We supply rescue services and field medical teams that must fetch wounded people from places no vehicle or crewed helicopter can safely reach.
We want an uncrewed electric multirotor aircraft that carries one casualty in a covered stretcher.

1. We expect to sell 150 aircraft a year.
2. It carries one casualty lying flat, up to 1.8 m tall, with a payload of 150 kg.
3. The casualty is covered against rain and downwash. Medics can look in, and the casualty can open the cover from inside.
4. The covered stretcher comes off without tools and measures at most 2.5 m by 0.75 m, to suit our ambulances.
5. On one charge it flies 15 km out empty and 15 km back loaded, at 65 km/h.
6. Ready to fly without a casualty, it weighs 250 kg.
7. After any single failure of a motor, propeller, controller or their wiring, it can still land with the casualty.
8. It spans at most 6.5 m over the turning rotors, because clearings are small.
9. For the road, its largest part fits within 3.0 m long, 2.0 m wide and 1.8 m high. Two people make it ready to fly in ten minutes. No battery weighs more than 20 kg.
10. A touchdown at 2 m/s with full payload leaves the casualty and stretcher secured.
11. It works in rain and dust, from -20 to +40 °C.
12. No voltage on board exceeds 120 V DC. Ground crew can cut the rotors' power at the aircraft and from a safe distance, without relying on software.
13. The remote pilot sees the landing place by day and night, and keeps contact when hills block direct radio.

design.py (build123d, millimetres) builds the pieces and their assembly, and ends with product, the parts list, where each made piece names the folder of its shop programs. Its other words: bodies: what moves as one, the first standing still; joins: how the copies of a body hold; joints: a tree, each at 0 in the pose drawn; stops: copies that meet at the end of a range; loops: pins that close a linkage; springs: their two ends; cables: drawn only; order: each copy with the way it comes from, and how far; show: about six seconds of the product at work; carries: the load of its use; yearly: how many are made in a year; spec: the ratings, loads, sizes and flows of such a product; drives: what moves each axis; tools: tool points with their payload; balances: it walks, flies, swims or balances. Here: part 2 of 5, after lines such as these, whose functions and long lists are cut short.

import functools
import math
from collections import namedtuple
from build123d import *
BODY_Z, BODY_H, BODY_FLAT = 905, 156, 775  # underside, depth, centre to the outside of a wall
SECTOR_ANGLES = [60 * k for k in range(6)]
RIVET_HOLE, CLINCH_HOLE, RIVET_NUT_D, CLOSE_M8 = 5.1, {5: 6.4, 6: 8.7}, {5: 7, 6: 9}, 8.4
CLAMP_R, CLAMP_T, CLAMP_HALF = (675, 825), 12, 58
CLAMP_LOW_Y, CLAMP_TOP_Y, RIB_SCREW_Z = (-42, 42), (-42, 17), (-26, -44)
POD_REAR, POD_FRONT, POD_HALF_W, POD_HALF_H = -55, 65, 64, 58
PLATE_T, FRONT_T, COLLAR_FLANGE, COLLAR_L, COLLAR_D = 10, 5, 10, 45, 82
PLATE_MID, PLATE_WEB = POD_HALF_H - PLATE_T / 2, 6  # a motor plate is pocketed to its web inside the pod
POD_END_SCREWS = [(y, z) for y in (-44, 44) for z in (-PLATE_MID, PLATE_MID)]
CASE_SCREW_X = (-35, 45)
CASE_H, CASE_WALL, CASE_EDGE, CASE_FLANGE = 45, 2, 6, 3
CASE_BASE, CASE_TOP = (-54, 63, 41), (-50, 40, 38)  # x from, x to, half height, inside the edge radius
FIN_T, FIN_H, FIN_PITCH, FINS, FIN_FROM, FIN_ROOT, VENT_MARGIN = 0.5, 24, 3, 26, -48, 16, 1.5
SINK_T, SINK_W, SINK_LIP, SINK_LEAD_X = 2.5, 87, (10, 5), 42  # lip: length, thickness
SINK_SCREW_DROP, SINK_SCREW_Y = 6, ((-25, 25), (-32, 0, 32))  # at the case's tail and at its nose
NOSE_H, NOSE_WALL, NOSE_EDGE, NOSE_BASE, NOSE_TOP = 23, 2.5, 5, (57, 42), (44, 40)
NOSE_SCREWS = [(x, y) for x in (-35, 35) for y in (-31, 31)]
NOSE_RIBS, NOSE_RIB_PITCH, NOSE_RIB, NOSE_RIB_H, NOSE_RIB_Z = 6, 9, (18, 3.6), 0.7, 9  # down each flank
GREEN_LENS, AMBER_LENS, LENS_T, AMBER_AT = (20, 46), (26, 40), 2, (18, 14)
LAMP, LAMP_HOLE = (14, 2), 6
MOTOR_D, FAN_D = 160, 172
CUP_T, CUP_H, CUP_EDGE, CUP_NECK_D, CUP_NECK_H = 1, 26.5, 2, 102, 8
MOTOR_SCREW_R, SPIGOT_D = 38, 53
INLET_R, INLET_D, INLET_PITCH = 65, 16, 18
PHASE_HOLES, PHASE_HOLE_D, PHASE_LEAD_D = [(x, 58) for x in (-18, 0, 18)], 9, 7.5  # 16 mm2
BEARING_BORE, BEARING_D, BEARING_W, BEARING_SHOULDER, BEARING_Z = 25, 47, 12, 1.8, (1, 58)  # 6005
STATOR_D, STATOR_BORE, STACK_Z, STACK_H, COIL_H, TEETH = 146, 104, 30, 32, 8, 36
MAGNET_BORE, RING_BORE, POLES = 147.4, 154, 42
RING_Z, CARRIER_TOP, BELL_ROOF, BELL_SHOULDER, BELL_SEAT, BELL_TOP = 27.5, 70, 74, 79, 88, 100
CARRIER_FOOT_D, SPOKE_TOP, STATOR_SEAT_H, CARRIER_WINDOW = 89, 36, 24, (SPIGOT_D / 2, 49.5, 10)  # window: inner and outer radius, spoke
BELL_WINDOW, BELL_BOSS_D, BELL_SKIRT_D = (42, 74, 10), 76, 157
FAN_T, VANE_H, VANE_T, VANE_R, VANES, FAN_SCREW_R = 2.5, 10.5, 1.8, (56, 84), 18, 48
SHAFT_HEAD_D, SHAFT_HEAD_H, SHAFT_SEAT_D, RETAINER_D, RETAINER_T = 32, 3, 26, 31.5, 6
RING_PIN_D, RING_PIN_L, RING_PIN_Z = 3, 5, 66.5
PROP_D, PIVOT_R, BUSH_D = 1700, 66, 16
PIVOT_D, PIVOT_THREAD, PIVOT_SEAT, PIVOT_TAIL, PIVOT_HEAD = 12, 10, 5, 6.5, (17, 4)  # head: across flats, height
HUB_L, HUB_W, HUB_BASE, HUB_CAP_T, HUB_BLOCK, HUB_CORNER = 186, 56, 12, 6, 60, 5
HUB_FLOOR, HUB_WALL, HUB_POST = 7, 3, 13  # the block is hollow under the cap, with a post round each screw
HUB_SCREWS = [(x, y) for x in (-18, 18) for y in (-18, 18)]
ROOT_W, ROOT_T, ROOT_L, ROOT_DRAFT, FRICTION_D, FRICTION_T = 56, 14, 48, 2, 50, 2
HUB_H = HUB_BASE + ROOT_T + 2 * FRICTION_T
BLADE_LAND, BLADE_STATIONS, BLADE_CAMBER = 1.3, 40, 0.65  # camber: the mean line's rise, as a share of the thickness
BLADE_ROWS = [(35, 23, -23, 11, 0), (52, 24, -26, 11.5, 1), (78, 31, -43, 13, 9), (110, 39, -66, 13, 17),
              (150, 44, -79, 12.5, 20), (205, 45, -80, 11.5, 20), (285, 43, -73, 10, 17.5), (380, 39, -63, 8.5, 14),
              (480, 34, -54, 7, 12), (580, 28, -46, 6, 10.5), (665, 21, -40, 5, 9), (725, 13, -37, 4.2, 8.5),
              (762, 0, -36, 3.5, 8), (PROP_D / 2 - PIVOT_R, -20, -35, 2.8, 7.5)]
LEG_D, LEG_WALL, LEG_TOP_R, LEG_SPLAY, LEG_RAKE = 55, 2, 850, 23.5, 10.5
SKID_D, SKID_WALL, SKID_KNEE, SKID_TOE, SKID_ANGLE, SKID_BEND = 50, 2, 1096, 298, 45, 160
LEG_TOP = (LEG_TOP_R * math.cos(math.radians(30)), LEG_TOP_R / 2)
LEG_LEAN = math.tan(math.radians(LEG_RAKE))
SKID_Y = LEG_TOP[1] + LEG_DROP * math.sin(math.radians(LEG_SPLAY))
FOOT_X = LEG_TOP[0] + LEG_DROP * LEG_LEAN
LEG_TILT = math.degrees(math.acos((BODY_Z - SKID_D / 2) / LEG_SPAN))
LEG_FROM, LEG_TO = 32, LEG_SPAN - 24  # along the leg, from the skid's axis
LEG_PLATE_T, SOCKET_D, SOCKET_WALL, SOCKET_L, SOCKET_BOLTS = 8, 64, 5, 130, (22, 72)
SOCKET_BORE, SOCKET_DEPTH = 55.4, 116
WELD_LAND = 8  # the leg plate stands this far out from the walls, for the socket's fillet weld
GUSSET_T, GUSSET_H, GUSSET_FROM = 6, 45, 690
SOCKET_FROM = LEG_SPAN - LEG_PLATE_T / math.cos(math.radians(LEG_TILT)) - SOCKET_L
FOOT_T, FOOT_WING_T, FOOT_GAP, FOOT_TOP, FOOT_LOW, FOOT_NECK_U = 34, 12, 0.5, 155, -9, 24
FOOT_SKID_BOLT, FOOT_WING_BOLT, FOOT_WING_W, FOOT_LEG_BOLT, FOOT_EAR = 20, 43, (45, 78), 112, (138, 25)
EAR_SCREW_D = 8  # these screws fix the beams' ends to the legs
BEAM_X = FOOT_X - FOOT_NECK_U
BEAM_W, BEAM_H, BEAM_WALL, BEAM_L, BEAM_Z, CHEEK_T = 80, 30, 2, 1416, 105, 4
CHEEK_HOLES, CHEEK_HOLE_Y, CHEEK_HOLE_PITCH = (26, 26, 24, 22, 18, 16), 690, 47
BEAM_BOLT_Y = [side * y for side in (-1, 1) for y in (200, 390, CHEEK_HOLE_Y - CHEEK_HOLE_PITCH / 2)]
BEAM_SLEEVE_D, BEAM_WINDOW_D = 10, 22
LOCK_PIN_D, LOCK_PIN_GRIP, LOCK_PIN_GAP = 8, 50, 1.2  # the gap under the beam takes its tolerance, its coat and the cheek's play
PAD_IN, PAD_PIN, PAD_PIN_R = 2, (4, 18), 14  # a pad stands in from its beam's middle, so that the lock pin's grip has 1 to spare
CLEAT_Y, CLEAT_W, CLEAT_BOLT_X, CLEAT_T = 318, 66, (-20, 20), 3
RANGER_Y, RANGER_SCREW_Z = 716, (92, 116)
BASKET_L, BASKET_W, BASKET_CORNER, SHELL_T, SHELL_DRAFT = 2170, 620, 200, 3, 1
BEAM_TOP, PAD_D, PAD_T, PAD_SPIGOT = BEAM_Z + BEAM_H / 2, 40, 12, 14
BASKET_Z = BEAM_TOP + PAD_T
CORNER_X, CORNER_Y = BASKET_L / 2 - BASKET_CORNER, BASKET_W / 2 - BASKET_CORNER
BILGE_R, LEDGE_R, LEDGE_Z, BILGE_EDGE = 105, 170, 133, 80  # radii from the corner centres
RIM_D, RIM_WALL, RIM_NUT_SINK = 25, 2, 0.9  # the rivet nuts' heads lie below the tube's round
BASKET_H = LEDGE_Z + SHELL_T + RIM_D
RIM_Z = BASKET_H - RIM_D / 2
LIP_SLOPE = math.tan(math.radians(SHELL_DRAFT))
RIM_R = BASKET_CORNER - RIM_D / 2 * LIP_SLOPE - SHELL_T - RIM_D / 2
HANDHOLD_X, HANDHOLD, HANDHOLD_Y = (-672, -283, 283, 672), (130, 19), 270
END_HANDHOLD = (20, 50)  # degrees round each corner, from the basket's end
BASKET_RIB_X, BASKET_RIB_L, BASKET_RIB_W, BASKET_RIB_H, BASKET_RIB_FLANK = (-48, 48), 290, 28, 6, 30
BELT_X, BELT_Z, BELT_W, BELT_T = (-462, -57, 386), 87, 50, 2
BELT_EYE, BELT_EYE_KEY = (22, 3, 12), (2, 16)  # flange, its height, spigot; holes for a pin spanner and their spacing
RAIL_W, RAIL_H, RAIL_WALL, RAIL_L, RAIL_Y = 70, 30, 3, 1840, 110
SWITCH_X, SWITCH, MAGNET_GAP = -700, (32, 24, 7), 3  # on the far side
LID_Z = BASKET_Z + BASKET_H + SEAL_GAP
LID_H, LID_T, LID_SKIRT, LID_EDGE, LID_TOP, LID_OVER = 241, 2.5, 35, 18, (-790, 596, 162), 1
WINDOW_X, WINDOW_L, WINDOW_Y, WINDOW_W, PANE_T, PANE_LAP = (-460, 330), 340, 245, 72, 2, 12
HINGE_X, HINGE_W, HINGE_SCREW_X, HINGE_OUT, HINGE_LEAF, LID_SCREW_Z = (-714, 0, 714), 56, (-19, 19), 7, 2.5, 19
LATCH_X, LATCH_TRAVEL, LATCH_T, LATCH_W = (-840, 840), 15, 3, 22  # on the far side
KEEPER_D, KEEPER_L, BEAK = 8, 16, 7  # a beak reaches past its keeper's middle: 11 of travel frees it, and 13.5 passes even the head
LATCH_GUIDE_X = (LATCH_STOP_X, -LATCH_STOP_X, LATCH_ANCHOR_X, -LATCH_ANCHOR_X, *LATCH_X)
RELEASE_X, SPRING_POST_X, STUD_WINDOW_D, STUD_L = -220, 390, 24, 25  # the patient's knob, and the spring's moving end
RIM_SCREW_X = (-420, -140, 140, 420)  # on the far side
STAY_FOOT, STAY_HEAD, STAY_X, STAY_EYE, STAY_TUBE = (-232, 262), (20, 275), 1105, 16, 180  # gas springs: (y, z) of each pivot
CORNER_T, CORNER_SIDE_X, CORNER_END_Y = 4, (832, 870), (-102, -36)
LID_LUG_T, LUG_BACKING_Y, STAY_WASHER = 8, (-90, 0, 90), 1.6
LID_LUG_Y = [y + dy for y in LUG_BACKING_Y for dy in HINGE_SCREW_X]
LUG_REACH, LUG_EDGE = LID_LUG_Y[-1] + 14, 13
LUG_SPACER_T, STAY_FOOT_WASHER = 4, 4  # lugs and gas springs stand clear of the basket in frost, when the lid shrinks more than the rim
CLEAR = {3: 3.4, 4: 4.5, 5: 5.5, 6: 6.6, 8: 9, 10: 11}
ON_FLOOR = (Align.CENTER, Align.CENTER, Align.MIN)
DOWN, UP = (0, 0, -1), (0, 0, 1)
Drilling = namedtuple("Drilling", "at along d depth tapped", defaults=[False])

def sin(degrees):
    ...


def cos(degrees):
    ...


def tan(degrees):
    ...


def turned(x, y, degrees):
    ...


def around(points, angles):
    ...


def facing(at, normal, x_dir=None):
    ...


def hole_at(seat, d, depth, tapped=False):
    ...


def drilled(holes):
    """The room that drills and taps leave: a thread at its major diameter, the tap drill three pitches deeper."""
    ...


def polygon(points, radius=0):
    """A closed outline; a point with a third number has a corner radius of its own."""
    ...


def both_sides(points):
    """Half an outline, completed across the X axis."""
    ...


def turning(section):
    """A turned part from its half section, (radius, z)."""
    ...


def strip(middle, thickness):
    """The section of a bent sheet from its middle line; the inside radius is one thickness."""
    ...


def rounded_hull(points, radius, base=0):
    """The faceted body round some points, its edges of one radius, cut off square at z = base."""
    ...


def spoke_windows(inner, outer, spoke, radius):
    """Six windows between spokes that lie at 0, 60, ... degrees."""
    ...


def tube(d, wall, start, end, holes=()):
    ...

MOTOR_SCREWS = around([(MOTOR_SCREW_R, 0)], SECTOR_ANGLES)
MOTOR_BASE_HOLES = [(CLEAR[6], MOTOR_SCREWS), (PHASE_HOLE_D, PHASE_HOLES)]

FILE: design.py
MOTOR_PLATE_HOLES = [
    *[Drilling((x, y, -PLATE_T / 2), (way, 0, 0), 5, 10, True) for x, way in ((POD_REAR, 1), (POD_FRONT, -1)) for y, z in POD_END_SCREWS if z > 0],
    *[Drilling((x, side * POD_HALF_W, -PLATE_T / 2), (0, -side, 0), 4, 9, True) for x in CASE_SCREW_X for side in (-1, 1)]]


def motor_plate_outline():
    with BuildSketch() as outline:
        add(polygon(both_sides([(POD_REAR, POD_HALF_W), (POD_FRONT, POD_HALF_W)])))
        Circle(SPIGOT_D / 2, mode=Mode.SUBTRACT)
    return outline.face()


def motor_plate_pocket():
    """It leaves a rim, and corners for the screws' threads."""
    rim, corner, inner, outer = 7, 16, 37, 50
    return polygon(both_sides([(POD_REAR + rim, inner), (POD_REAR + corner, inner, 2), (POD_REAR + corner, outer),
                               (POD_FRONT - corner, outer), (POD_FRONT - corner, inner, 2), (POD_FRONT - rim, inner)]), 6.5)


def make_motor_plate():
    with BuildPart() as plate:
        extrude(motor_plate_outline(), amount=-PLATE_T)
        chamfer(plate.edges().filter_by(GeomType.CIRCLE).sort_by(Axis.Z)[-1], 0.5)
        extrude(Pos(0, 0, -PLATE_WEB) * motor_plate_pocket(), amount=PLATE_WEB - PLATE_T, mode=Mode.SUBTRACT)
        for d, places in MOTOR_BASE_HOLES:
            with Locations(places):
                Hole(d / 2)
        add(drilled(MOTOR_PLATE_HOLES), mode=Mode.SUBTRACT)
    return plate.part


def frustum(base, top, height):
    """Corners of a frustum from two (x from, x to, half height), run on below z = 0."""
    below = [b + (b - t) * 10 / height for b, t in zip(base, top)]
    return [(x, side * half, z) for (*ends, half), z in ((below, -10), (top, height)) for x in ends for side in (-1, 1)]


CASE_CORE = frustum(CASE_BASE, CASE_TOP, CASE_H - CASE_EDGE)
CASE_SLOPE = Vector(CASE_BASE[1] - CASE_TOP[1], 0, CASE_EDGE - CASE_H)
GREEN_SEAT = Plane(origin=Vector(CASE_TOP[1], 0, CASE_H - CASE_EDGE) + CASE_SLOPE * 0.35, x_dir=CASE_SLOPE, z_dir=(-CASE_SLOPE.Z, 0, CASE_SLOPE.X)).offset(CASE_EDGE)
AMBER_SEAT = Plane(origin=(*AMBER_AT, CASE_H))


def case_end(end):
    """The inside of the case's tail (0) or nose (1), level with the fins' root. Its Z points out, and its Y up the slope."""
    slope, side = Vector(CASE_TOP[end] - CASE_BASE[end], 0, CASE_H - CASE_EDGE), 2 * end - 1
    out = Vector(side * slope.Z, 0, -side * slope.X).normalized()
    return Plane(origin=(CASE_BASE[end] + slope.X * FIN_ROOT / slope.Z + (CASE_EDGE - CASE_WALL) / out.X, 0, FIN_ROOT), x_dir=(0, side, 0), z_dir=out)


SINK_SEATS = [case_end(end).location * Pos(y, -SINK_SCREW_DROP) for end, row in enumerate(SINK_SCREW_Y) for y in row]
CASE_SCREWS = [(x, y) for x in CASE_SCREW_X for y in (-PLATE_MID, PLATE_MID)]
CASE_HOLES = [*[Drilling((x, y, CASE_FLANGE), DOWN, CLEAR[4], CASE_FLANGE + 1) for x, y in CASE_SCREWS],
              *[hole_at(seat.location, LAMP_HOLE, CASE_WALL + 1) for seat in (GREEN_SEAT, AMBER_SEAT)],
              *[hole_at(seat * Pos(0, 0, CASE_WALL), CLEAR[3], CASE_WALL + 1) for seat in SINK_SEATS]]
FIN_SPAN, SINK_UNDER = (FINS - 1) * FIN_PITCH, FIN_ROOT - SINK_T
FIN_MIDDLE = FIN_FROM + FIN_SPAN / 2
SINK_HOLES = [*[hole_at(seat, 3, SINK_LIP[1] + 2, True) for seat in SINK_SEATS], Drilling((SINK_LEAD_X, 0, FIN_ROOT), DOWN, 5, SINK_T + 1)]


@functools.cache
def case_outside():
    with BuildPart() as case:
        add(rounded_hull(CASE_CORE, CASE_EDGE))
        with BuildSketch():
            with Locations((sum(CASE_SCREW_X) / 2, 0)):
                RectangleRounded(CASE_SCREW_X[1] - CASE_SCREW_X[0] + 18, 2 * POD_HALF_H, 6)
        extrude(amount=CASE_FLANGE, taper=2)
        fillet(case.edges().filter_by(Axis.X).filter_by(lambda e: abs(e.center().Z - CASE_FLANGE) < 0.01 and abs(e.center().Y) < PLATE_MID), 1)
    return case.part


def case_room():
    return rounded_hull(CASE_CORE, CASE_EDGE - CASE_WALL, -1)


def case_vent(side, reach=POD_HALF_H):
    """The opening at one end of the fins, drafted outward."""
    height = FIN_H + VENT_MARGIN / 2
    with BuildPart() as vent:
        with BuildSketch(Plane(origin=(FIN_MIDDLE, side * CASE_TOP[2], FIN_ROOT + height / 2), x_dir=(1, 0, 0), z_dir=(0, side, 0))):
            RectangleRounded(FIN_SPAN + 2 * VENT_MARGIN, height, VENT_MARGIN)
        extrude(amount=reach - CASE_TOP[2], taper=-3)
    return vent.part


def make_controller_case():  # ducts the propellers' wash down through the heat sink
    with BuildPart() as case:
        add(case_outside())
        add(case_room(), mode=Mode.SUBTRACT)
        add([case_vent(side) for side in (-1, 1)], mode=Mode.SUBTRACT)
        add(drilled(CASE_HOLES), mode=Mode.SUBTRACT)
    return case.part


def sink_lip(end):
    """The heat sink's section at the case's tail or nose, (x, z), from the fins' root round to the underside."""
    wall, (length, thickness) = case_end(end), SINK_LIP
    under = (thickness * wall.z_dir.Z - SINK_T) / wall.y_dir.Z
    return [(p.X, p.Z) for p in map(wall.from_local_coords, ((0, 0, 0), (0, -length, 0), (0, -length, -thickness), (0, under, -thickness)))]


def sink_outline():
    """Its corners clear the rounds of the case."""
    return polygon(both_sides([(-58, 38), (-52, SINK_W / 2), (53, SINK_W / 2), (64, 35)]))


def make_heat_sink():  # 0.11 m2 of fin; with the case, 4 W/K in the 5 m/s behind the hub, so 37 K for the 150 W of loaded hover
    with BuildPart() as sink:
        with BuildSketch(Plane.XZ):
            add(polygon(sink_lip(0) + sink_lip(1)[::-1]))
        extrude(amount=SINK_W / 2, both=True)
        extrude(sink_outline(), amount=FIN_ROOT, mode=Mode.INTERSECT)
        with Locations((FIN_MIDDLE, 0, FIN_ROOT)), GridLocations(FIN_PITCH, 0, FINS, 1):
            Box(FIN_T, SINK_W, FIN_H, align=ON_FLOOR)
        add(drilled(SINK_HOLES), mode=Mode.SUBTRACT)
    return sink.part


def lens(size):
    with BuildPart() as window:
        with BuildSketch():
            RectangleRounded(*size, 4)
        extrude(amount=LENS_T)
    return window.part


def make_green_lens():
    return lens(GREEN_LENS)


def make_amber_lens():
    return lens(AMBER_LENS)


NOSE_CORE = frustum((-NOSE_BASE[0], *NOSE_BASE), (-NOSE_TOP[0], *NOSE_TOP), NOSE_H - NOSE_EDGE)


def nose_outside():
    run, rise = NOSE_BASE[0] - NOSE_TOP[0], NOSE_H - NOSE_EDGE
    flank = Plane(origin=(NOSE_BASE[0] - run * NOSE_RIB_Z / rise, 0, NOSE_RIB_Z), x_dir=(run, 0, -rise), z_dir=(rise, 0, run)).offset(NOSE_EDGE)
    with BuildPart() as nose:
        add(rounded_hull(NOSE_CORE, NOSE_EDGE))
        with BuildSketch(flank, Plane(Rot(0, 0, 180) * flank.location)):
            with GridLocations(0, NOSE_RIB_PITCH, 1, NOSE_RIBS):
                SlotOverall(*NOSE_RIB)
        extrude(amount=NOSE_RIB_H, taper=60)  # their lower ends still have draft
    return nose.part


def make_nose_cover():
    with BuildPart() as cover:
        add(nose_outside())
        add(rounded_hull(NOSE_CORE, NOSE_EDGE - NOSE_WALL, -1), mode=Mode.SUBTRACT)
        with Locations(NOSE_SCREWS):
            Cone(4, 4.4, NOSE_H - 1, align=ON_FLOOR)
        fillet(cover.edges().filter_by(GeomType.CIRCLE).filter_by(lambda e: abs(e.center().Z - NOSE_H + NOSE_WALL) < 0.01 and e.is_closed), 1.2)
        with Locations(NOSE_SCREWS):
            Cone(2.45, 2.25, NOSE_H, align=ON_FLOOR, mode=Mode.SUBTRACT)
    return cover.part


# ================================================================ motors
CUP_BORE, CUP_SHELF = SPIGOT_D + 1, CUP_NECK_H + CUP_T
INLETS = around([(INLET_R, 0)], [a for a in range(0, 360, INLET_PITCH) if abs(a - 90) > INLET_PITCH])  # none where the leads pass
CUP_HOLES = [*[Drilling((x, y, CUP_T), DOWN, CLEAR[6], CUP_T + 1) for x, y in MOTOR_SCREWS],
             *[Drilling((x, y, CUP_SHELF), DOWN, d, CUP_T + 1) for d, places in ((PHASE_HOLE_D, PHASE_HOLES), (INLET_D, INLETS)) for x, y in places]]


def cup_line(inset):
    """The cup's outside, or a line that far inside it."""
    outer, inner, neck, rim = CUP_EDGE + CUP_T - inset, CUP_EDGE + inset, CUP_NECK_D / 2 - inset, MOTOR_D / 2 - inset
    return [(CUP_BORE / 2, inset), (neck, inset, outer), (neck, CUP_NECK_H + inset, inner), (rim, CUP_NECK_H + inset, outer), (rim, CUP_H)]


def make_motor_cup():  # its neck holds the inlets clear of the pod; they also drain it
    with BuildPart() as cup:
        add(turning(cup_line(0) + cup_line(CUP_T)[::-1]))
        add(drilled(CUP_HOLES), mode=Mode.SUBTRACT)
    return cup.part


SEAT_R, STATOR_SEAT_TOP = BEARING_D / 2 + 0.012, STACK_Z + STATOR_SEAT_H  # the seats are H7; retaining compound holds the rings when the carrier is hot
CARRIER_FOOT = [(SPIGOT_D / 2 - 0.55, -3), (SPIGOT_D / 2 - 0.05, -2.5), (SPIGOT_D / 2 - 0.05, CUP_T), (CARRIER_FOOT_D / 2, CUP_T),
                (CARRIER_FOOT_D / 2, STACK_Z - 4), (STATOR_BORE / 2 + 2, STACK_Z - 4)]
CARRIER_HEAD = [(STATOR_BORE / 2 + 2, STACK_Z), (STATOR_BORE / 2 - 0.03, STACK_Z), (STATOR_BORE / 2 - 0.03, STATOR_SEAT_TOP - 1),
                (STATOR_BORE / 2 - 1, STATOR_SEAT_TOP), (SPIGOT_D / 2, STATOR_SEAT_TOP), (SPIGOT_D / 2, CARRIER_TOP)]
CARRIER_UPPER_SEAT = [(SEAT_R + 0.5, CARRIER_TOP), (SEAT_R, CARRIER_TOP - 0.5), (SEAT_R, BEARING_Z[1]), (SEAT_R - BEARING_SHOULDER, BEARING_Z[1])]
CARRIER_LOWER_SEAT = [(SEAT_R - BEARING_SHOULDER, BEARING_Z[0] + BEARING_W), (SEAT_R, BEARING_Z[0] + BEARING_W), (SEAT_R, -2.5), (SEAT_R + 0.5, -3)]
CARRIER_HOLES = [Drilling((x, y, CUP_T), UP, 6, 12, True) for x, y in MOTOR_SCREWS]


def carrier_windows():
    return spoke_windows(*CARRIER_WINDOW, 7)


def make_stator_carrier():
    with BuildPart() as carrier:
        add(turning(CARRIER_FOOT + CARRIER_HEAD + CARRIER_UPPER_SEAT + CARRIER_LOWER_SEAT))
        extrude(carrier_windows(), amount=STATOR_SEAT_TOP, mode=Mode.SUBTRACT)
        add(tube(2 * CARRIER_WINDOW[1], CARRIER_WINDOW[1] - CARRIER_WINDOW[0], SPOKE_TOP, STATOR_SEAT_TOP), mode=Mode.SUBTRACT)
        add(drilled(CARRIER_HOLES), mode=Mode.SUBTRACT)
    return carrier.part


BELL_LOW, SKIRT_R = CARRIER_TOP - 7, BELL_SKIRT_D / 2
RING_MOUTH = [(SKIRT_R + 0.5, CARRIER_TOP), (SKIRT_R, CARRIER_TOP - 1), (SKIRT_R, BELL_LOW - 0.5), (RING_BORE / 2, BELL_LOW - 0.5)]  # the iron is at full thickness behind the magnets
RING_SECTION = [(RING_BORE / 2, RING_Z), (MOTOR_D / 2, RING_Z), (MOTOR_D / 2, CARRIER_TOP), *RING_MOUTH]


def ring_pin_holes(d):
    """Two spring pins carry the ring's torque into the bell."""
    return [Drilling((side * d / 2, 0, RING_PIN_Z), (-side, 0, 0), RING_PIN_D, 4) for side in (-1, 1)]


def make_rotor_ring():
    with BuildPart() as ring:
        add(turning(RING_SECTION))
        add(drilled(ring_pin_holes(MOTOR_D)), mode=Mode.SUBTRACT)
    return ring.part


BELL_SKIRT = [(SKIRT_R - 0.5, BELL_LOW), (SKIRT_R - 0.03, BELL_LOW + 1), (SKIRT_R - 0.03, CARRIER_TOP), (MOTOR_D / 2, CARRIER_TOP),
              (MOTOR_D / 2, BELL_SHOULDER - 0.5)]
BELL_CROWN = [(MOTOR_D / 2 - 0.5, BELL_SHOULDER), (BELL_BOSS_D / 2, BELL_SHOULDER), (BELL_BOSS_D / 2, BELL_TOP - 0.5), (BELL_BOSS_D / 2 - 0.5, BELL_TOP)]
BELL_INSIDE = [(SHAFT_SEAT_D / 2, BELL_TOP), (SHAFT_SEAT_D / 2, BELL_SEAT), (BELL_BOSS_D / 2 - 5, BELL_SEAT), (BELL_BOSS_D / 2 - 5, BELL_ROOF),
               (SKIRT_R - 4, BELL_ROOF), (SKIRT_R - 2.5, BELL_ROOF - 1.5), (SKIRT_R - 2.5, BELL_LOW)]
FAN_SCREWS = around([(FAN_SCREW_R, 0)], SECTOR_ANGLES[::2])
BELL_HOLES = [*[Drilling((x, y, BELL_TOP), DOWN, 6, BELL_TOP - BELL_SEAT + 2, True) for x, y in HUB_SCREWS],
              *[Drilling((x, y, BELL_SHOULDER), DOWN, 3, BELL_SHOULDER - BELL_ROOF + 2, True) for x, y in FAN_SCREWS]]


def bell_windows():
    return spoke_windows(*BELL_WINDOW, 7)


def make_bell():
    with BuildPart() as bell:
        add(turning(BELL_SKIRT + BELL_CROWN + BELL_INSIDE))
        extrude(Pos(0, 0, BELL_ROOF) * bell_windows(), amount=BELL_SHOULDER - BELL_ROOF, mode=Mode.SUBTRACT)
        add(drilled(BELL_HOLES + ring_pin_holes(BELL_SKIRT_D)), mode=Mode.SUBTRACT)
    return bell.part


def fan_bores():
    return [Pos(x, y, -VANE_H) * Solid.make_cone(1.7, 1.95, VANE_H + FAN_T) for x, y in FAN_SCREWS]


def make_fan():  # roofs the bell's windows against rain, and draws 20 l/s through the motor in hover; z from the roof's underside
    eye = BELL_BOSS_D / 2 + 0.3
    with BuildPart() as fan:
        add(turning([(eye, 0), (FAN_D / 2, 0), (FAN_D / 2 - 0.05, FAN_T, 1), (eye + 0.2, FAN_T)]))
        with BuildSketch():
            with PolarLocations(sum(VANE_R) / 2, VANES, start_angle=180 / VANES):
                SlotOverall(VANE_R[1] - VANE_R[0], VANE_T)
            with Locations(FAN_SCREWS):
                Circle(3.6)
        extrude(amount=-VANE_H, taper=1)
        underside = fan.edges().filter_by_position(Axis.Z, -0.01, 0.01)
        fillet([root for root in underside if eye + 1 < root.center().length < FAN_D / 2 - 1], 0.6)
        add(fan_bores(), mode=Mode.SUBTRACT)
    return fan.part


SHAFT_TOP, SHAFT_END = BELL_TOP + SHAFT_HEAD_H, BEARING_Z[0] + 0.5  # it ends short, so that the retainer clamps rings, spacers and bell

SHAFT_OUTSIDE = [(BEARING_BORE / 2 - 0.7, SHAFT_END), (BEARING_BORE / 2, SHAFT_END + 0.7), (BEARING_BORE / 2, BELL_SEAT),
                 (SHAFT_SEAT_D / 2 + 0.03, BELL_SEAT + 1.5), (SHAFT_SEAT_D / 2 + 0.03, BELL_TOP), (SHAFT_HEAD_D / 2, BELL_TOP),
                 (SHAFT_HEAD_D / 2, SHAFT_TOP - 0.5), (SHAFT_HEAD_D / 2 - 0.5, SHAFT_TOP)]
SHAFT_HOLES = [Drilling((0, 0, SHAFT_END), UP, 8, 16, True), Drilling((0, 0, SHAFT_TOP), DOWN, 19, 72)]


def make_shaft():  # its head and the retainer hold the rotor either way up
    with BuildPart() as shaft:
        add(turning([(0, SHAFT_END), *SHAFT_OUTSIDE, (0, SHAFT_TOP)]))
        add(drilled(SHAFT_HOLES), mode=Mode.SUBTRACT)
    return shaft.part


# outside, bore, from, to
SHAFT_SPACER = (29.5, BEARING_BORE + 0.1, 0, BELL_SEAT - CARRIER_TOP)
BEARING_SPACER = (*SHAFT_SPACER[:2], BEARING_Z[0] + BEARING_W, BEARING_Z[1])
RETAINER = (RETAINER_D, CLEAR[8], 0, RETAINER_T)
BLADE_BUSH = (BUSH_D, PIVOT_D, 0.2 - ROOT_T / 2, ROOT_T / 2 - 0.2)  # shorter than the root, which the washers grip


def bush(d, bore, start, end):
    return tube(d, (d - bore) / 2, start, end)


def make_shaft_spacer():
    return bush(*SHAFT_SPACER)


def make_bearing_spacer():
    return bush(*BEARING_SPACER)


def make_retainer():
    return bush(*RETAINER)


# ================================================================ propellers
HUB_PILOT, HUB_EYE, HUB_TOP = (SHAFT_HEAD_D + 0.1, SHAFT_HEAD_H + 1), 25, HUB_H + HUB_CAP_T
PIVOT_FLOOR = HUB_BASE - PIVOT_SEAT
PIVOTS = [(-PIVOT_R, 0), (PIVOT_R, 0)]


def hub_outline():
    return polygon(both_sides([(-HUB_L / 2, 16, 6), (-HUB_L / 2 + 16, HUB_W / 2, 12), (HUB_L / 2 - 16, HUB_W / 2, 12), (HUB_L / 2, 16, 6)]))


def hub_block_outline():
    return polygon(both_sides([(-HUB_BLOCK / 2, HUB_W / 2), (HUB_BLOCK / 2, HUB_W / 2)]), HUB_CORNER)


def hub_pocket():
    x, y, (u, v) = HUB_BLOCK / 2 - HUB_WALL, HUB_W / 2 - HUB_WALL, (c - HUB_POST / 2 for c in HUB_SCREWS[-1])
    return polygon(both_sides([(-x, v), (-u, v), (-u, y), (u, y), (u, v), (x, v)]), HUB_POST / 2)


def make_hub():
    with BuildPart() as hub:
        extrude(hub_outline(), amount=HUB_BASE)
        extrude(hub_block_outline(), amount=HUB_H)
        extrude(Pos(0, 0, HUB_FLOOR) * hub_pocket(), amount=HUB_H, mode=Mode.SUBTRACT)
        Cylinder(HUB_PILOT[0] / 2, HUB_PILOT[1], align=ON_FLOOR, mode=Mode.SUBTRACT)
        Hole(HUB_EYE / 2)
        with Locations(HUB_SCREWS):
            Hole(CLEAR[6] / 2)
        with Locations(PIVOTS):
            Hole(PIVOT_THREAD / 2)  # M10
            with Locations((0, 0, PIVOT_FLOOR)):
                Cylinder(PIVOT_D / 2, PIVOT_SEAT, align=ON_FLOOR, mode=Mode.SUBTRACT)
    return hub.part


def make_hub_cap():
    with BuildPart() as cap:
        extrude(hub_outline(), amount=HUB_CAP_T)
        Hole(2.5)  # M5, for the eye
        with Locations(HUB_SCREWS):
            Hole(CLEAR[6] / 2)
        with Locations(PIVOTS):
            Hole(PIVOT_D / 2)
    return cap.part


PIN_R, PIN_SHOULDER, PIN_RELIEF, PIN_HEAD_D = PIVOT_D / 2 - 0.025, PIVOT_FLOOR + 0.5, (7.7, 2.5), 20  # relief: diameter, width
PIN_TOP = HUB_TOP + PIVOT_HEAD[1]
PIN_OUTSIDE = [(PIVOT_THREAD / 2 - 1, -PIVOT_TAIL), (PIVOT_THREAD / 2, 1 - PIVOT_TAIL), (PIVOT_THREAD / 2, PIN_SHOULDER - PIN_RELIEF[1]),
               (PIN_RELIEF[0] / 2, PIN_SHOULDER - PIN_RELIEF[1]), (PIN_RELIEF[0] / 2, PIN_SHOULDER), (PIN_R - 0.3, PIN_SHOULDER),
               (PIN_R, PIN_SHOULDER + 0.3), (PIN_R, HUB_TOP)]


def pin_head_outline():
    return RegularPolygon(PIVOT_HEAD[0] / 2, 6, major_radius=False, mode=Mode.PRIVATE).face()


def make_blade_pin():  # its plain shank bears the blade's 8 kN in hub and cap; screwed in to set the friction, and locked by a nut
    head = pin_head_outline()
    with BuildPart() as pin:
        add(turning([(0, -PIVOT_TAIL), *PIN_OUTSIDE, (0, HUB_TOP)]))
        extrude(Pos(0, 0, HUB_TOP) * head, amount=PIVOT_HEAD[1])
    return pin.part


def make_friction_washer():  # spreads the blade's bending moment over hub and cap
    return bush(FRICTION_D, PIVOT_D + 0.4, 0, FRICTION_T)


def blade_section(s, lead, trail, thick, pitch, hand):
    """An aerofoil across the blade. Its edges have a small land."""
    back = 0.5 + BLADE_CAMBER * min(max((s - 50) / 100, 0), 1)  # the share of the thickness above the chord

    def skin(share, way):
        spots = [(lead + (trail - lead) * u, 2.6 * math.sqrt(u) * (1 - u)) for u in (0, 0.03, 0.12, 0.3, 0.52, 0.76, 1)]
        return [Vector(s, hand * y, y * tan(pitch) + way * (BLADE_LAND / 2 + share * (thick - BLADE_LAND) * f)) for y, f in spots]

    upper, lower, steps = skin(back, 1), skin(1 - back, -1), [0, 0.09, 0.2, 0.37, 0.57, 0.78, 1]
    return Wire([Edge.make_spline(upper, parameters=steps), Edge.make_line(upper[-1], lower[-1]),
                 Edge.make_spline(lower, parameters=steps), Edge.make_line(lower[0], upper[0])])


def blade_row(s):
    """The blade's sizes at any distance from the pivot: a cubic between two rows."""
    last = len(BLADE_ROWS) - 1
    k = max(i for i in range(last) if BLADE_ROWS[i][0] <= s)
    before, a, b, after = (BLADE_ROWS[min(max(i, 0), last)] for i in range(k - 1, k + 3))
    span = b[0] - a[0]
    t = (s - a[0]) / span
    return [p + (q - p) * t * t * (3 - 2 * t) + span * t * (1 - t) * ((1 - t) * (q - o) / (b[0] - before[0]) - t * (r - p) / (after[0] - a[0]))
            for o, p, q, r in zip(before, a, b, after)]


def blade_wing(hand):
    """Lofted through sections that lie closer together at both ends."""
    start, tip = BLADE_ROWS[0][0], BLADE_ROWS[-1][0]
    return Solid.make_loft([blade_section(*blade_row(start + (tip - start) * sin(90 * k / BLADE_STATIONS) ** 2), hand) for k in range(BLADE_STATIONS + 1)])


def blade_root():
    with BuildPart() as root:
        with BuildSketch():
            Circle(ROOT_W / 2)
            add(polygon(both_sides([(0, ROOT_W / 2, 0), (ROOT_L, ROOT_W / 2, 3)])))
        extrude(amount=ROOT_T / 2, taper=ROOT_DRAFT)
        mirror(about=Plane.XY)
    return root.part


BLADE_HOLES = [Drilling((0, 0, ROOT_T / 2), DOWN, BUSH_D + 0.1, ROOT_T + 1)]


def blade(hand):  # a propeller maker's folding blade: carbon-epoxy plies over a foam core, solid at the root
    with BuildPart() as moulding:
        add(blade_root())
        add(blade_wing(hand))
        add(drilled(BLADE_HOLES), mode=Mode.SUBTRACT)
    return moulding.part


def make_blade_ccw():
    return blade(1)


def make_blade_cw():
    return blade(-1)


def make_blade_bush():
    return bush(*BLADE_BUSH)


# A blade folds until the side of its root meets a corner of the hub's block.
STOP_CORNER = Vector(PIVOT_R - HUB_BLOCK / 2 + HUB_CORNER, HUB_W / 2 - HUB_CORNER)
BLADE_FOLD = 180 - math.degrees(math.asin((ROOT_W / 2 + HUB_CORNER) / STOP_CORNER.length) + math.atan2(STOP_CORNER.Y, STOP_CORNER.X))


# ================================================================ landing gear
LEG_PLATE_SCREWS = [(r, y) for r in CLAMP_R for y in CLAMP_LOW_Y]


def make_leg_plate():
    corner = (BODY_FLAT + WELD_LAND) / cos(30)
    with BuildPart() as plate:
        with BuildSketch():
            add(polygon(both_sides([(CLAMP_R[0] - 14, CLAMP_HALF, 10), (corner - CLAMP_HALF * tan(30), CLAMP_HALF, 10), (corner, 0, 20)])))
            with Locations([(sum(CLAMP_R) / 2 - 8, side * 32) for side in (-1, 1)]):
                SlotOverall(100, 26, mode=Mode.SUBTRACT)
            with Locations((LEG_TOP_R, 0)):
                Circle(12, mode=Mode.SUBTRACT)
            with Locations(LEG_PLATE_SCREWS):
                Circle(CLEAR[6] / 2, mode=Mode.SUBTRACT)
        extrude(amount=LEG_PLATE_T)
    return plate.part


SOCKET_HOLES = [Drilling((0, SOCKET_D / 2, z), (0, -1, 0), CLEAR[6], SOCKET_D + 1) for z in SOCKET_BOLTS]


def make_leg_socket():  # bored and drilled once welded, true to its plate's face and holes, so that the four legs meet their feet
    with BuildPart() as socket:
        add(tube(SOCKET_D, SOCKET_WALL, 0, SOCKET_L + SOCKET_D, SOCKET_HOLES))
        Cylinder(SOCKET_BORE / 2, SOCKET_DEPTH, align=ON_FLOOR, mode=Mode.SUBTRACT)
        split(bisect_by=Plane(origin=(0, 0, SOCKET_L), z_dir=(-sin(LEG_TILT), 0, cos(LEG_TILT))), keep=Keep.BOTTOM)
    return socket.part


def leg_axes(fore, left):
    """A leg's direction up from the skid, and the direction of its socket's bolts."""
    along = Vector(-fore * sin(LEG_RAKE), -left * sin(LEG_SPLAY) * cos(LEG_RAKE), cos(LEG_SPLAY) * cos(LEG_RAKE))
    return along, along.cross(Vector(0, 0, -1)).normalized()


def gusset_plane(fore, left):
    """Holds the leg's axis and the middle line of its plate. It starts where the axis meets the plate, X outward and Y up."""
    along, outward = leg_axes(fore, left)[0], Vector(fore * LEG_TOP[0], left * LEG_TOP[1]).normalized()
    origin = Vector(fore * LEG_TOP[0], left * LEG_TOP[1], BODY_Z) - along * LEG_PLATE_T / along.Z
    return Plane(origin=origin, x_dir=outward, z_dir=outward.cross(along))


def make_leg_gusset():  # takes the socket's moment along the plate to the inner clamp
    plane = gusset_plane(1, 1)
    along = plane.to_local_coords(plane.origin + leg_axes(1, 1)[0])
    top, heel = -GUSSET_T / 2 * abs(plane.z_dir.Z) / plane.y_dir.Z, GUSSET_FROM - LEG_TOP_R

    def on_socket(y):
        return (y * along.X - SOCKET_D / 2) / along.Y, y

    with BuildPart() as gusset:
        with BuildSketch():
            add(polygon([(heel, top), (heel, top - 6, 2), (on_socket(-GUSSET_H)[0] - 8, -GUSSET_H, 4), on_socket(-GUSSET_H), on_socket(top)]))
        extrude(amount=GUSSET_T / 2, both=True)
    return gusset.part


def leg_tube(hand):
    """A leg along Z from the skid's axis, the socket's bolts along Y, the foot's bolt a little off X."""
    along, across = leg_axes(1, hand)
    frame = Plane(origin=(0, 0, 0), x_dir=across.cross(along), z_dir=along)
    way = frame.to_local_coords(Vector(0, hand * cos(LEG_SPLAY), sin(LEG_SPLAY)))
    foot_bolt = Drilling(Vector(0, 0, FOOT_LEG_BOLT / cos(LEG_RAKE)) + way * LEG_D / 2, -way, CLEAR[6], LEG_D + 1)
    top_bolts = [Drilling((0, LEG_D / 2, SOCKET_FROM + z), (0, -1, 0), CLEAR[6], LEG_D + 1) for z in SOCKET_BOLTS]
    return tube(LEG_D, LEG_WALL, LEG_FROM, LEG_TO, [foot_bolt, *top_bolts])


# Half a foot: X along the skid, Y up the leg, Z out from the split. hand: the way the leg leans along X.
def foot_outline(hand, wings):
    neck = [FOOT_NECK_U - BEAM_W / 2, FOOT_NECK_U + BEAM_W / 2]
    if wings:
        right = [(37, 22, 7), (61, 36, 14), (69, 84, 14), (neck[1], 100, 7)]
        left = [(neck[0], 100, 7), (-41, 88, 14), (-48, 36, 14), (-36, 26, 7)]
    else:
        right = [(37, 22, 7), (51, 98, 7), (neck[1], 112, 7)]
        left = [(neck[0], 100, 7), (-28, 40, 7), (-35.5, 12, 7)]
    points = [(-35, FOOT_LOW, 8), (33, FOOT_LOW, 8), *right, (neck[1], FOOT_TOP, 3), (neck[0], FOOT_TOP, 3), *left]
    return polygon([(hand * x, y, r) for x, y, r in points])


def foot_bolts(hand):
    """Through bolts, and the short ones in the wings."""
    through = [(-FOOT_SKID_BOLT, 0), (FOOT_SKID_BOLT, 0), (hand * FOOT_LEG_BOLT * LEG_LEAN, FOOT_LEG_BOLT)]
    return through, [(hand * w * LEG_LEAN + side * FOOT_WING_BOLT, w) for w in FOOT_WING_W for side in (-1, 1)]


def foot_ear_holes(hand):
    return [Drilling((hand * FOOT_NECK_U + side * BEAM_W / 2, *FOOT_EAR), (-side, 0, 0), EAR_SCREW_D, 14, True) for side in (-1, 1)]


def foot_half(hand):
    with BuildPart() as half:
        extrude(foot_outline(hand, False), amount=FOOT_T)
        extrude(foot_outline(hand, True), amount=FOOT_WING_T)
        split(bisect_by=Plane.XY.offset(FOOT_GAP), keep=Keep.TOP)
        Cylinder(SKID_D / 2, 2 * FOOT_TOP, rotation=(0, 90, 0), mode=Mode.SUBTRACT)
        with Locations(facing((0, 0, 0), (hand * LEG_LEAN, 1, 0))):
            Cylinder(LEG_D / 2, 3 * FOOT_TOP, mode=Mode.SUBTRACT)
        with Locations(sum(foot_bolts(hand), [])):
            Hole(CLEAR[6] / 2)
        add(drilled(foot_ear_holes(hand)), mode=Mode.SUBTRACT)
    return half.part


def make_foot_half_a():
    return foot_half(1)


def make_foot_half_b():
    return foot_half(-1)


SKID_BOLT = Vector(0, cos(LEG_SPLAY), sin(LEG_SPLAY))
SKID_TIP = (SKID_KNEE + SKID_TOE * cos(SKID_ANGLE), SKID_TOE * sin(SKID_ANGLE))
SKID_HOLES = [Drilling(tuple(Vector(end * FOOT_X + x, 0, 0) + SKID_BOLT * SKID_D / 2), tuple(-SKID_BOLT), CLEAR[6], SKID_D + 1)
              for end in (-1, 1) for x in (-FOOT_SKID_BOLT, FOOT_SKID_BOLT)]


SKID_LEAD = SKID_BEND * tan(SKID_ANGLE / 2)


def make_skid():
    straight = SKID_KNEE - SKID_LEAD
    with BuildPart() as skid:
        with BuildSketch(Plane.YZ):
            Circle(SKID_D / 2)
            Circle(SKID_D / 2 - SKID_WALL, mode=Mode.SUBTRACT)
        extrude(amount=straight)
        revolve(skid.faces().sort_by(Axis.X)[-1], Axis((straight, 0, SKID_BEND), (0, -1, 0)), SKID_ANGLE)
        extrude(skid.faces().filter_by(GeomType.PLANE).sort_by(Axis.X)[-1], amount=SKID_TOE - SKID_LEAD)
        mirror(about=Plane.YZ)
        add(drilled(SKID_HOLES), mode=Mode.SUBTRACT)
    return skid.part


def box_tube(width, height, wall, length, holes):
    """A box section along X."""
    with BuildPart() as box:
        with BuildSketch(Plane.YZ):
            RectangleRounded(width, height, wall + 0.5)
            RectangleRounded(width - 2 * wall, height - 2 * wall, 0.5, mode=Mode.SUBTRACT)
        extrude(amount=length / 2, both=True)
        add(drilled(holes), mode=Mode.SUBTRACT)
    return box.part


LIGHTENING = [(side * (CHEEK_HOLE_Y - k * CHEEK_HOLE_PITCH), d) for side in (-1, 1) for k, d in enumerate(CHEEK_HOLES)]
BEAM_HOLES = [*[Drilling((x, BEAM_W / 2, 0), (0, -1, 0), BEAM_SLEEVE_D + 0.2, BEAM_W + 1) for x in BEAM_BOLT_Y],
              *[Drilling((x, BEAM_W / 2, 0), (0, -1, 0), min(d, BEAM_WINDOW_D), BEAM_W + 1) for x, d in LIGHTENING],
              *[Drilling((x, PAD_IN, BEAM_H / 2), DOWN, PAD_SPIGOT + 1, BEAM_H + 1) for x in (-RAIL_Y, RAIL_Y)],
              *[Drilling((x, y, BEAM_H / 2), DOWN, RIVET_NUT_D[6], BEAM_WALL + 1) for x in (-CLEAT_Y, CLEAT_Y) for y in CLEAT_BOLT_X]]


def make_beam():  # runs from foot to foot, so that it, and not the cheeks, holds the stretcher fore and aft
    return box_tube(BEAM_W, BEAM_H, BEAM_WALL, BEAM_L, BEAM_HOLES)


BEAM_SLEEVE = (BEAM_SLEEVE_D, CLEAR[6], 0, BEAM_W)
PAD_BELOW, PAD_ABOVE, LOCK_PIN_Z = -BEAM_H - 20, PAD_T + SHELL_T, -BEAM_H - LOCK_PIN_GAP - LOCK_PIN_D / 2
PAD_OUTSIDE = [(PAD_SPIGOT / 2 - 3, PAD_BELOW), (PAD_SPIGOT / 2, PAD_BELOW + 4), (PAD_SPIGOT / 2, 0), (PAD_D / 2, 0),
               (PAD_D / 2, PAD_T), (PAD_SPIGOT / 2, PAD_T), (PAD_SPIGOT / 2, PAD_ABOVE)]
PAD_THREAD = Drilling((0, 0, PAD_ABOVE), DOWN, 8, 18, True)
PAD_HOLES = [Drilling((PAD_SPIGOT / 2, 0, LOCK_PIN_Z), (-1, 0, 0), LOCK_PIN_D + 0.2, PAD_SPIGOT + 1), Drilling((PAD_PIN_R, 0, PAD_T), DOWN, PAD_PIN[0], PAD_T + 1)]


def make_beam_sleeve():  # keeps a cheek's bolt from crushing the beam
    return bush(*BEAM_SLEEVE)


def make_basket_pad():  # screwed to a floor rail, where a spring pin clocks it; its pointed spigot drops through the beam, and takes a lock pin under it
    with BuildPart() as pad:
        add(turning([(0, PAD_BELOW), *PAD_OUTSIDE, (0, PAD_ABOVE)]))
        add(drilled([PAD_THREAD, *PAD_HOLES]), mode=Mode.SUBTRACT)
    return pad.part


EAR_SCREWS = [(SKID_Y - FOOT_EAR[0] * sin(LEG_SPLAY) + v * cos(LEG_SPLAY), SKID_D / 2 + FOOT_EAR[0] * cos(LEG_SPLAY) + v * sin(LEG_SPLAY))
              for v in (-FOOT_EAR[1], FOOT_EAR[1])]


def make_beam_cheek():  # drawn at its height above the floor
    low, high = BEAM_Z - BEAM_H / 2, BEAM_Z + BEAM_H / 2
    half = [(300, low, 200), (680, 76, 60), (728, 78, 10), (739, 112, 25), (796, 148, 9), (785, 178, 9), (690, 139, 60), (300, high, 200)]
    with BuildPart() as cheek:
        with BuildSketch():
            add(polygon([*half, *[(-x, y, r) for x, y, r in reversed(half)]]))
            for y, d in LIGHTENING:
                with Locations((y, BEAM_Z)):
                    Circle(d / 2, mode=Mode.SUBTRACT)
            for side in (-1, 1):
                with Locations([(side * y, z) for y, z in EAR_SCREWS]):
                    Circle(CLEAR[EAR_SCREW_D] / 2, mode=Mode.SUBTRACT)
                with Locations([(side * RANGER_Y, z) for z in RANGER_SCREW_Z]):
                    Circle(CLEAR[4] / 2, mode=Mode.SUBTRACT)
            with Locations([(y, BEAM_Z) for y in BEAM_BOLT_Y]):
                Circle(CLEAR[6] / 2, mode=Mode.SUBTRACT)
        extrude(amount=CHEEK_T)
    return cheek.part


def make_cleat():  # centres the basket on a beam
    mid = CLEAT_T / 2
    with BuildPart() as cleat:
        with BuildSketch(Plane.YZ):
            add(strip([(CLEAT_Y + 12, mid), (CLEAT_Y - 22, mid), (CLEAT_Y - 52, 30 + mid), (CLEAT_Y - 98, 30 + mid)], CLEAT_T))
        extrude(amount=CLEAT_W / 2, both=True)
        with Locations([(x, CLEAT_Y) for x in CLEAT_BOLT_X]):
            Hole(CLEAR[6] / 2)
    return cleat.part


# ================================================================ basket: z from its underside
WALL_LEAN = math.degrees(math.atan2(LEDGE_R - BILGE_R, LEDGE_Z))


def run_round(section):
    """One section, (radius from a corner's centre, z), run round the basket's four corners and four straights."""
    runs = []
    for k, (x, y) in enumerate(((1, 1), (-1, 1), (-1, -1), (1, -1))):
        corner = Pos(x * CORNER_X, y * CORNER_Y) * Rot(0, 0, 90 * k)
        runs += [corner * Solid.revolve(section, 90, Axis.Z), corner * Solid.extrude(section, (0, -2 * (CORNER_X if k % 2 else CORNER_Y), 0))]
    return runs


def basket_rib(inset):
    """A rib formed across the bottom, which runs out in the bilges."""
    crown, run = BASKET_RIB_W / 2 - inset * tan(BASKET_RIB_FLANK / 2), BASKET_RIB_H / tan(BASKET_RIB_FLANK)
    half = [(crown, inset - BASKET_RIB_H, 12 - inset), (crown + run, inset, 20 + inset), (crown + 2 * run, inset + 0.5, 0), (crown + 2 * run, 2 * BASKET_RIB_H, 0)]
    with BuildPart() as rib:
        with BuildSketch(Plane.XZ):
            add(polygon([*half, *[(-x, z, r) for x, z, r in reversed(half)]]))
        extrude(amount=BASKET_RIB_L / 2)
        revolve(rib.faces().sort_by(Axis.Y)[0], Axis((0, -BASKET_RIB_L / 2, BILGE_EDGE - BASKET_RIB_H), (-1, 0, 0)), 45)
        mirror(about=Plane.XZ)
    return rib.part


def basket_body(inset, top):
    """The basket's outside, or a surface that far inside it."""
    mitre = inset * tan((90 - WALL_LEAN) / 2)
    lip = [BASKET_CORNER - inset + (z - BASKET_H) * LIP_SLOPE for z in (LEDGE_Z + inset, top)]
    section = Plane.XZ * polygon([(0, inset), (BILGE_R - mitre, inset, BILGE_EDGE - inset), (LEDGE_R - mitre, LEDGE_Z + inset, 14 + inset),
                                  (lip[0], LEDGE_Z + inset, RIM_D / 2 + SHELL_T - 0.1 - inset), (lip[1], top), (0, top)])
    with BuildPart() as body:
        with Locations((0, 0, inset)):
            Box(2 * CORNER_X, 2 * CORNER_Y, top - inset, align=ON_FLOOR)
        for run in run_round(section):
            add(run)
        with Locations([(x, 0) for x in BASKET_RIB_X]):
            add(basket_rib(inset))
    return body.part


def on_shell(x, y, z, height, lean):
    """A seat on a side or an end of the basket's lip (lean -1) or the lid's skirt (1), which is widest at that height."""
    out = Vector(0, math.copysign(1, y)) if abs(y) == BASKET_W / 2 else Vector(math.copysign(1, x), 0)
    at = Vector(x, y, z) - out * abs(z - height) * LIP_SLOPE
    return facing(at, out + Vector(0, 0, lean * LIP_SLOPE), Vector(0, 0, 1).cross(out))


def on_lip(x, y):
    return on_shell(x, y, RIM_Z, BASKET_H, -1)


def on_skirt(x, y):
    return on_shell(x, y, LID_SCREW_Z, 0, 1)


HINGE_SIDE, LATCH_SIDE = -BASKET_W / 2, BASKET_W / 2
HINGE_SCREWS = [(x + dx, HINGE_SIDE) for x in HINGE_X for dx in HINGE_SCREW_X]
CORNER_SCREWS = [p for end in (-1, 1) for p in [*[(end * x, HINGE_SIDE) for x in CORNER_SIDE_X], *[(end * BASKET_L / 2, y) for y in CORNER_END_Y]]]
KEEPERS = [(x, LATCH_SIDE) for x in LATCH_X]
RIM_NUTS = {5: HINGE_SCREWS + [(x, LATCH_SIDE) for x in (*RIM_SCREW_X, SWITCH_X)], 6: CORNER_SCREWS + KEEPERS}  # by thread
BELT_Y = CORNER_Y + BILGE_R + BELT_Z * tan(WALL_LEAN)
BELT_SEATS = [facing((x, side * BELT_Y, BELT_Z), (0, side * cos(WALL_LEAN), -sin(WALL_LEAN))) for x in BELT_X for side in (-1, 1)]
PAD_X = BEAM_X - PAD_IN
RAIL_BOLTS, RAIL_PINS = ([(end * x, y) for end in (-1, 1) for y in (-RAIL_Y, RAIL_Y)] for x in (PAD_X, PAD_X + PAD_PIN_R))
BASKET_HOLES = [*[hole_at(on_lip(*p), KEEPER_D + 0.5 if p in KEEPERS else CLEAR[d], SHELL_T + 1) for d, places in RIM_NUTS.items() for p in places],
                *[hole_at(seat, BELT_EYE[2] + 0.1, SHELL_T + 1) for seat in BELT_SEATS],
                *[Drilling((x, y, 0), UP, d + 2, SHELL_T + 1) for d, places in ((PAD_SPIGOT, RAIL_BOLTS), (PAD_PIN[0], RAIL_PINS)) for x, y in places]]


def handholds():  # they face down, and give the patient air under the shut lid
    with BuildSketch() as slots:
        with Locations([(x, side * HANDHOLD_Y) for x in HANDHOLD_X for side in (-1, 1)]):
            SlotOverall(*HANDHOLD)
        for x, y in ((1, 1), (-1, 1), (-1, -1), (1, -1)):
            arc = [turned(HANDHOLD_Y - CORNER_Y, 0, a) for a in (END_HANDHOLD[0], sum(END_HANDHOLD) / 2, END_HANDHOLD[1])]
            SlotArc(Edge.make_three_point_arc(*[(x * (CORNER_X + u), y * (CORNER_Y + v)) for u, v in arc]), HANDHOLD[1])
    return slots.sketch


def make_basket():
    with BuildPart() as basket:
        add(basket_body(0, BASKET_H))
        add(basket_body(SHELL_T, BASKET_H + 5), mode=Mode.SUBTRACT)
        extrude(handholds(), amount=BASKET_H, dir=UP, mode=Mode.SUBTRACT)
        add(drilled(BASKET_HOLES), mode=Mode.SUBTRACT)
    return basket.part


BELT_EYE_OUTSIDE = [(BELT_EYE[2] / 2, -SHELL_T), (BELT_EYE[2] / 2, 0), (BELT_EYE[0] / 2, 0), (BELT_EYE[0] / 2, BELT_EYE[1] - 1), (BELT_EYE[0] / 2 - 1, BELT_EYE[1])]
BELT_EYE_HOLES = [Drilling((side * BELT_EYE_KEY[1] / 2, 0, BELT_EYE[1]), DOWN, BELT_EYE_KEY[0], BELT_EYE[1] + 1) for side in (-1, 1)]


def make_belt_eye():  # tapped M6; it only keeps a belt to hand on the wall
    with BuildPart() as eye:
        add(turning([(3, -SHELL_T), *BELT_EYE_OUTSIDE, (3, BELT_EYE[1])]))
        add(drilled(BELT_EYE_HOLES), mode=Mode.SUBTRACT)
    return eye.part


RIM_HOLES = [hole_at(on_lip(*p) * Pos(0, 0, -SHELL_T), RIVET_NUT_D[d], 5) for d, places in RIM_NUTS.items() for p in places]
RIM_JOINT = 1  # between the ends of the tube, in the middle of the nose


def make_rim_frame():
    x, y = CORNER_X + RIM_R, CORNER_Y + RIM_R
    with BuildPart() as rim:
        with BuildLine(Plane.XY.offset(RIM_Z)) as path:
            FilletPolyline((x, RIM_JOINT / 2), (x, y), (-x, y), (-x, -y), (x, -y), (x, -RIM_JOINT / 2), radius=RIM_R)
        with BuildSketch(Plane(path.wire() @ 0, z_dir=path.wire() % 0)):
            Circle(RIM_D / 2)
            Circle(RIM_D / 2 - RIM_WALL, mode=Mode.SUBTRACT)
        sweep(path=path.wire())
        add(drilled(RIM_HOLES), mode=Mode.SUBTRACT)
    return rim.part


RAIL_HOLES = [*[Drilling((x, 0, side * RAIL_H / 2), (0, 0, -side), d, RAIL_WALL + 1) for x in (-PAD_X, PAD_X) for side, d in ((1, 16), (-1, CLEAR[8]))],
              *[Drilling((x, 0, -RAIL_H / 2), UP, PAD_PIN[0] + 0.2, RAIL_WALL + 1) for x, y in RAIL_PINS if y > 0],
              *[Drilling((x, RAIL_W / 2, 0), (0, -1, 0), RIVET_NUT_D[6], RAIL_W + 1) for x in BELT_X]]


def make_floor_rail():  # carries the patient and his belts from beam to beam: 30 MPa at rest, 200 to 230 in a 2 m/s landing
    return box_tube(RAIL_W, RAIL_H, RAIL_WALL, RAIL_L, RAIL_HOLES)


def corner_holes(end):
    stay = Drilling((end * (BASKET_L / 2 + CORNER_T), STAY_FOOT[0], STAY_FOOT[1] - BASKET_Z), (-end, 0, 0), CLOSE_M8, CORNER_T + 1)
    return [stay, *[hole_at(on_lip(*p) * Pos(0, 0, CORNER_T + 0.3), CLEAR[6], CORNER_T + 1) for p in CORNER_SCREWS if p[0] * end > 0]]


def corner_bracket(end):
    """Wraps a hinge-side corner of the basket and carries the foot of a gas spring."""
    x, y, cut, low, high = BASKET_L / 2 + CORNER_T / 2, HINGE_SIDE - CORNER_T / 2, 54, BASKET_H - 75, BASKET_H - 15
    with BuildPart() as bracket:
        with BuildSketch(Plane.XY.offset(low)):
            add(strip([(end * (CORNER_SIDE_X[0] - 12), y), (end * (x - cut), y), (end * x, y + cut), (end * x, CORNER_END_Y[1] + 12)], CORNER_T))
        extrude(amount=BASKET_H - low)
        with Locations((end * (CORNER_SIDE_X[1] + 14), CORNER_END_Y[0] - 14, high)):  # the rim shows between the two tabs
            Box(400, 400, 40, align=(Align.MIN if end > 0 else Align.MAX, Align.MAX, Align.MIN), mode=Mode.SUBTRACT)
        with Locations((end * (CORNER_SIDE_X[0] - 20), y, low)):
            Box(2 * 110, 4 * CORNER_T, 2 * (LEDGE_Z - low), mode=Mode.SUBTRACT)
        add(drilled(corner_holes(end)), mode=Mode.SUBTRACT)
    return bracket.part


def make_corner_bracket_front():
    return corner_bracket(1)


def make_corner_bracket_rear():
    return corner_bracket(-1)


# ================================================================ lid: z from its lower edge
def lid_corners():
    """The corners of the lid's facets, inside its edge radius."""
    points = [(x, side * LID_TOP[2], LID_H - LID_EDGE) for x in LID_TOP[:2] for side in (-1, 1)]
    for z in (-20, LID_SKIRT):
        r = BASKET_CORNER - LID_EDGE - z * LIP_SLOPE
        quarter = [(r, 0.08 * r), (0.7 * r, 0.7 * r), (0.08 * r, r)]
        points += [(i * (CORNER_X + LID_OVER + x), j * (CORNER_Y + y), z) for x, y in quarter for i in (-1, 1) for j in (-1, 1)]
    return points


def lid_body(inset=0, base=0):
    return rounded_hull(lid_corners(), LID_EDGE - inset, base)


LID_EAVE = Vector(0, BASKET_W / 2 - LID_EDGE - LID_SKIRT * LIP_SLOPE, LID_SKIRT)
LID_SLOPE = (Vector(0, LID_TOP[2], LID_H - LID_EDGE) - LID_EAVE).normalized()
LID_FLANK = Plane(origin=LID_EAVE, x_dir=(-1, 0, 0), z_dir=(0, LID_SLOPE.Z, -LID_SLOPE.Y)).offset(LID_EDGE - LID_T)  # inside of the left flank
WINDOWS = [(x, side * WINDOW_Y) for x in WINDOW_X for side in (-1, 1)]
WINDOW_CORNER = 8
LID_END = BASKET_L / 2 + LID_OVER

LUG_FACE = LID_END + LUG_SPACER_T + LID_LUG_T
LUG_SCREWS = [(end * LID_END, y) for end in (-1, 1) for y in LID_LUG_Y]
LID_HOLES = [*[hole_at(on_skirt(*p), CLEAR[5], LID_T + 1) for p in [*HINGE_SCREWS, *LUG_SCREWS]],
             *[hole_at(on_skirt(x, LATCH_SIDE), 6.2, LID_T + 1) for x in LATCH_GUIDE_X],
             *[hole_at(on_skirt(x - LATCH_TRAVEL / 2, LATCH_SIDE), STUD_WINDOW_D, LID_T + 1) for x in (RELEASE_X, SPRING_POST_X)]]


def make_lid():
    with BuildPart() as lid:
        add(lid_body())
        add(lid_body(LID_T, -1), mode=Mode.SUBTRACT)
        with BuildSketch():
            with Locations(WINDOWS):
                RectangleRounded(WINDOW_L, WINDOW_W, WINDOW_CORNER)
        extrude(amount=LID_H + 1, mode=Mode.SUBTRACT)
        add(drilled(LID_HOLES), mode=Mode.SUBTRACT)
    return lid.part


def make_window():
    with BuildPart() as pane:
        with BuildSketch():
            RectangleRounded(WINDOW_L + 2 * PANE_LAP, round(WINDOW_W / -LID_SLOPE.Y) + 2 * PANE_LAP, 16)
        extrude(amount=PANE_T)
    return pane.part


BACKING_T, BACKING_H = 5, 22
BACKING_HOLES = [Drilling((x, 0, BACKING_T), DOWN, 5, BACKING_T + 2, True) for x in HINGE_SCREW_X]


def make_hinge_backing():  # also behind the lugs
    with BuildPart() as plate:
        with BuildSketch():
            RectangleRounded(HINGE_W + 8, BACKING_H, 5)
        extrude(amount=BACKING_T)
        add(drilled(BACKING_HOLES), mode=Mode.SUBTRACT)
    return plate.part


LUG_DROP = LID_Z + LID_SCREW_Z - STAY_HEAD[1]
LUG_HOLES = [Drilling((STAY_HEAD[0], -LUG_DROP, LID_LUG_T), DOWN, 8, LID_LUG_T + 3, True),
             *[Drilling((y, 0, LID_LUG_T), DOWN, CLEAR[5], LID_LUG_T + 1) for y in LID_LUG_Y]]


def make_lid_lug():  # carries the head of a gas spring; turned over for the other end
    x, reach = STAY_HEAD[0], LUG_REACH
    with BuildPart() as lug:
        extrude(polygon([(-reach, LUG_EDGE), (-reach, -LID_SCREW_Z), (x - 22, -LID_SCREW_Z), (x - 16, -LUG_DROP - LUG_EDGE), (x + 16, -LUG_DROP - LUG_EDGE),
                         (x + 22, -LID_SCREW_Z), (reach, -LID_SCREW_Z), (reach, LUG_EDGE)], 6), amount=LID_LUG_T)
        add(drilled(LUG_HOLES), mode=Mode.SUBTRACT)
    return lug.part


def make_lug_spacer():  # lies between the lid and a lug, so that the lug's tab passes the basket's lip
    with BuildPart() as spacer:
        with BuildSketch():
            RectangleRounded(2 * LUG_REACH, 2 * LUG_EDGE, 6)
            with Locations([(y, 0) for y in LID_LUG_Y]):
                Circle(CLEAR[5] / 2, mode=Mode.SUBTRACT)
        extrude(amount=LUG_SPACER_T)
    return spacer.part
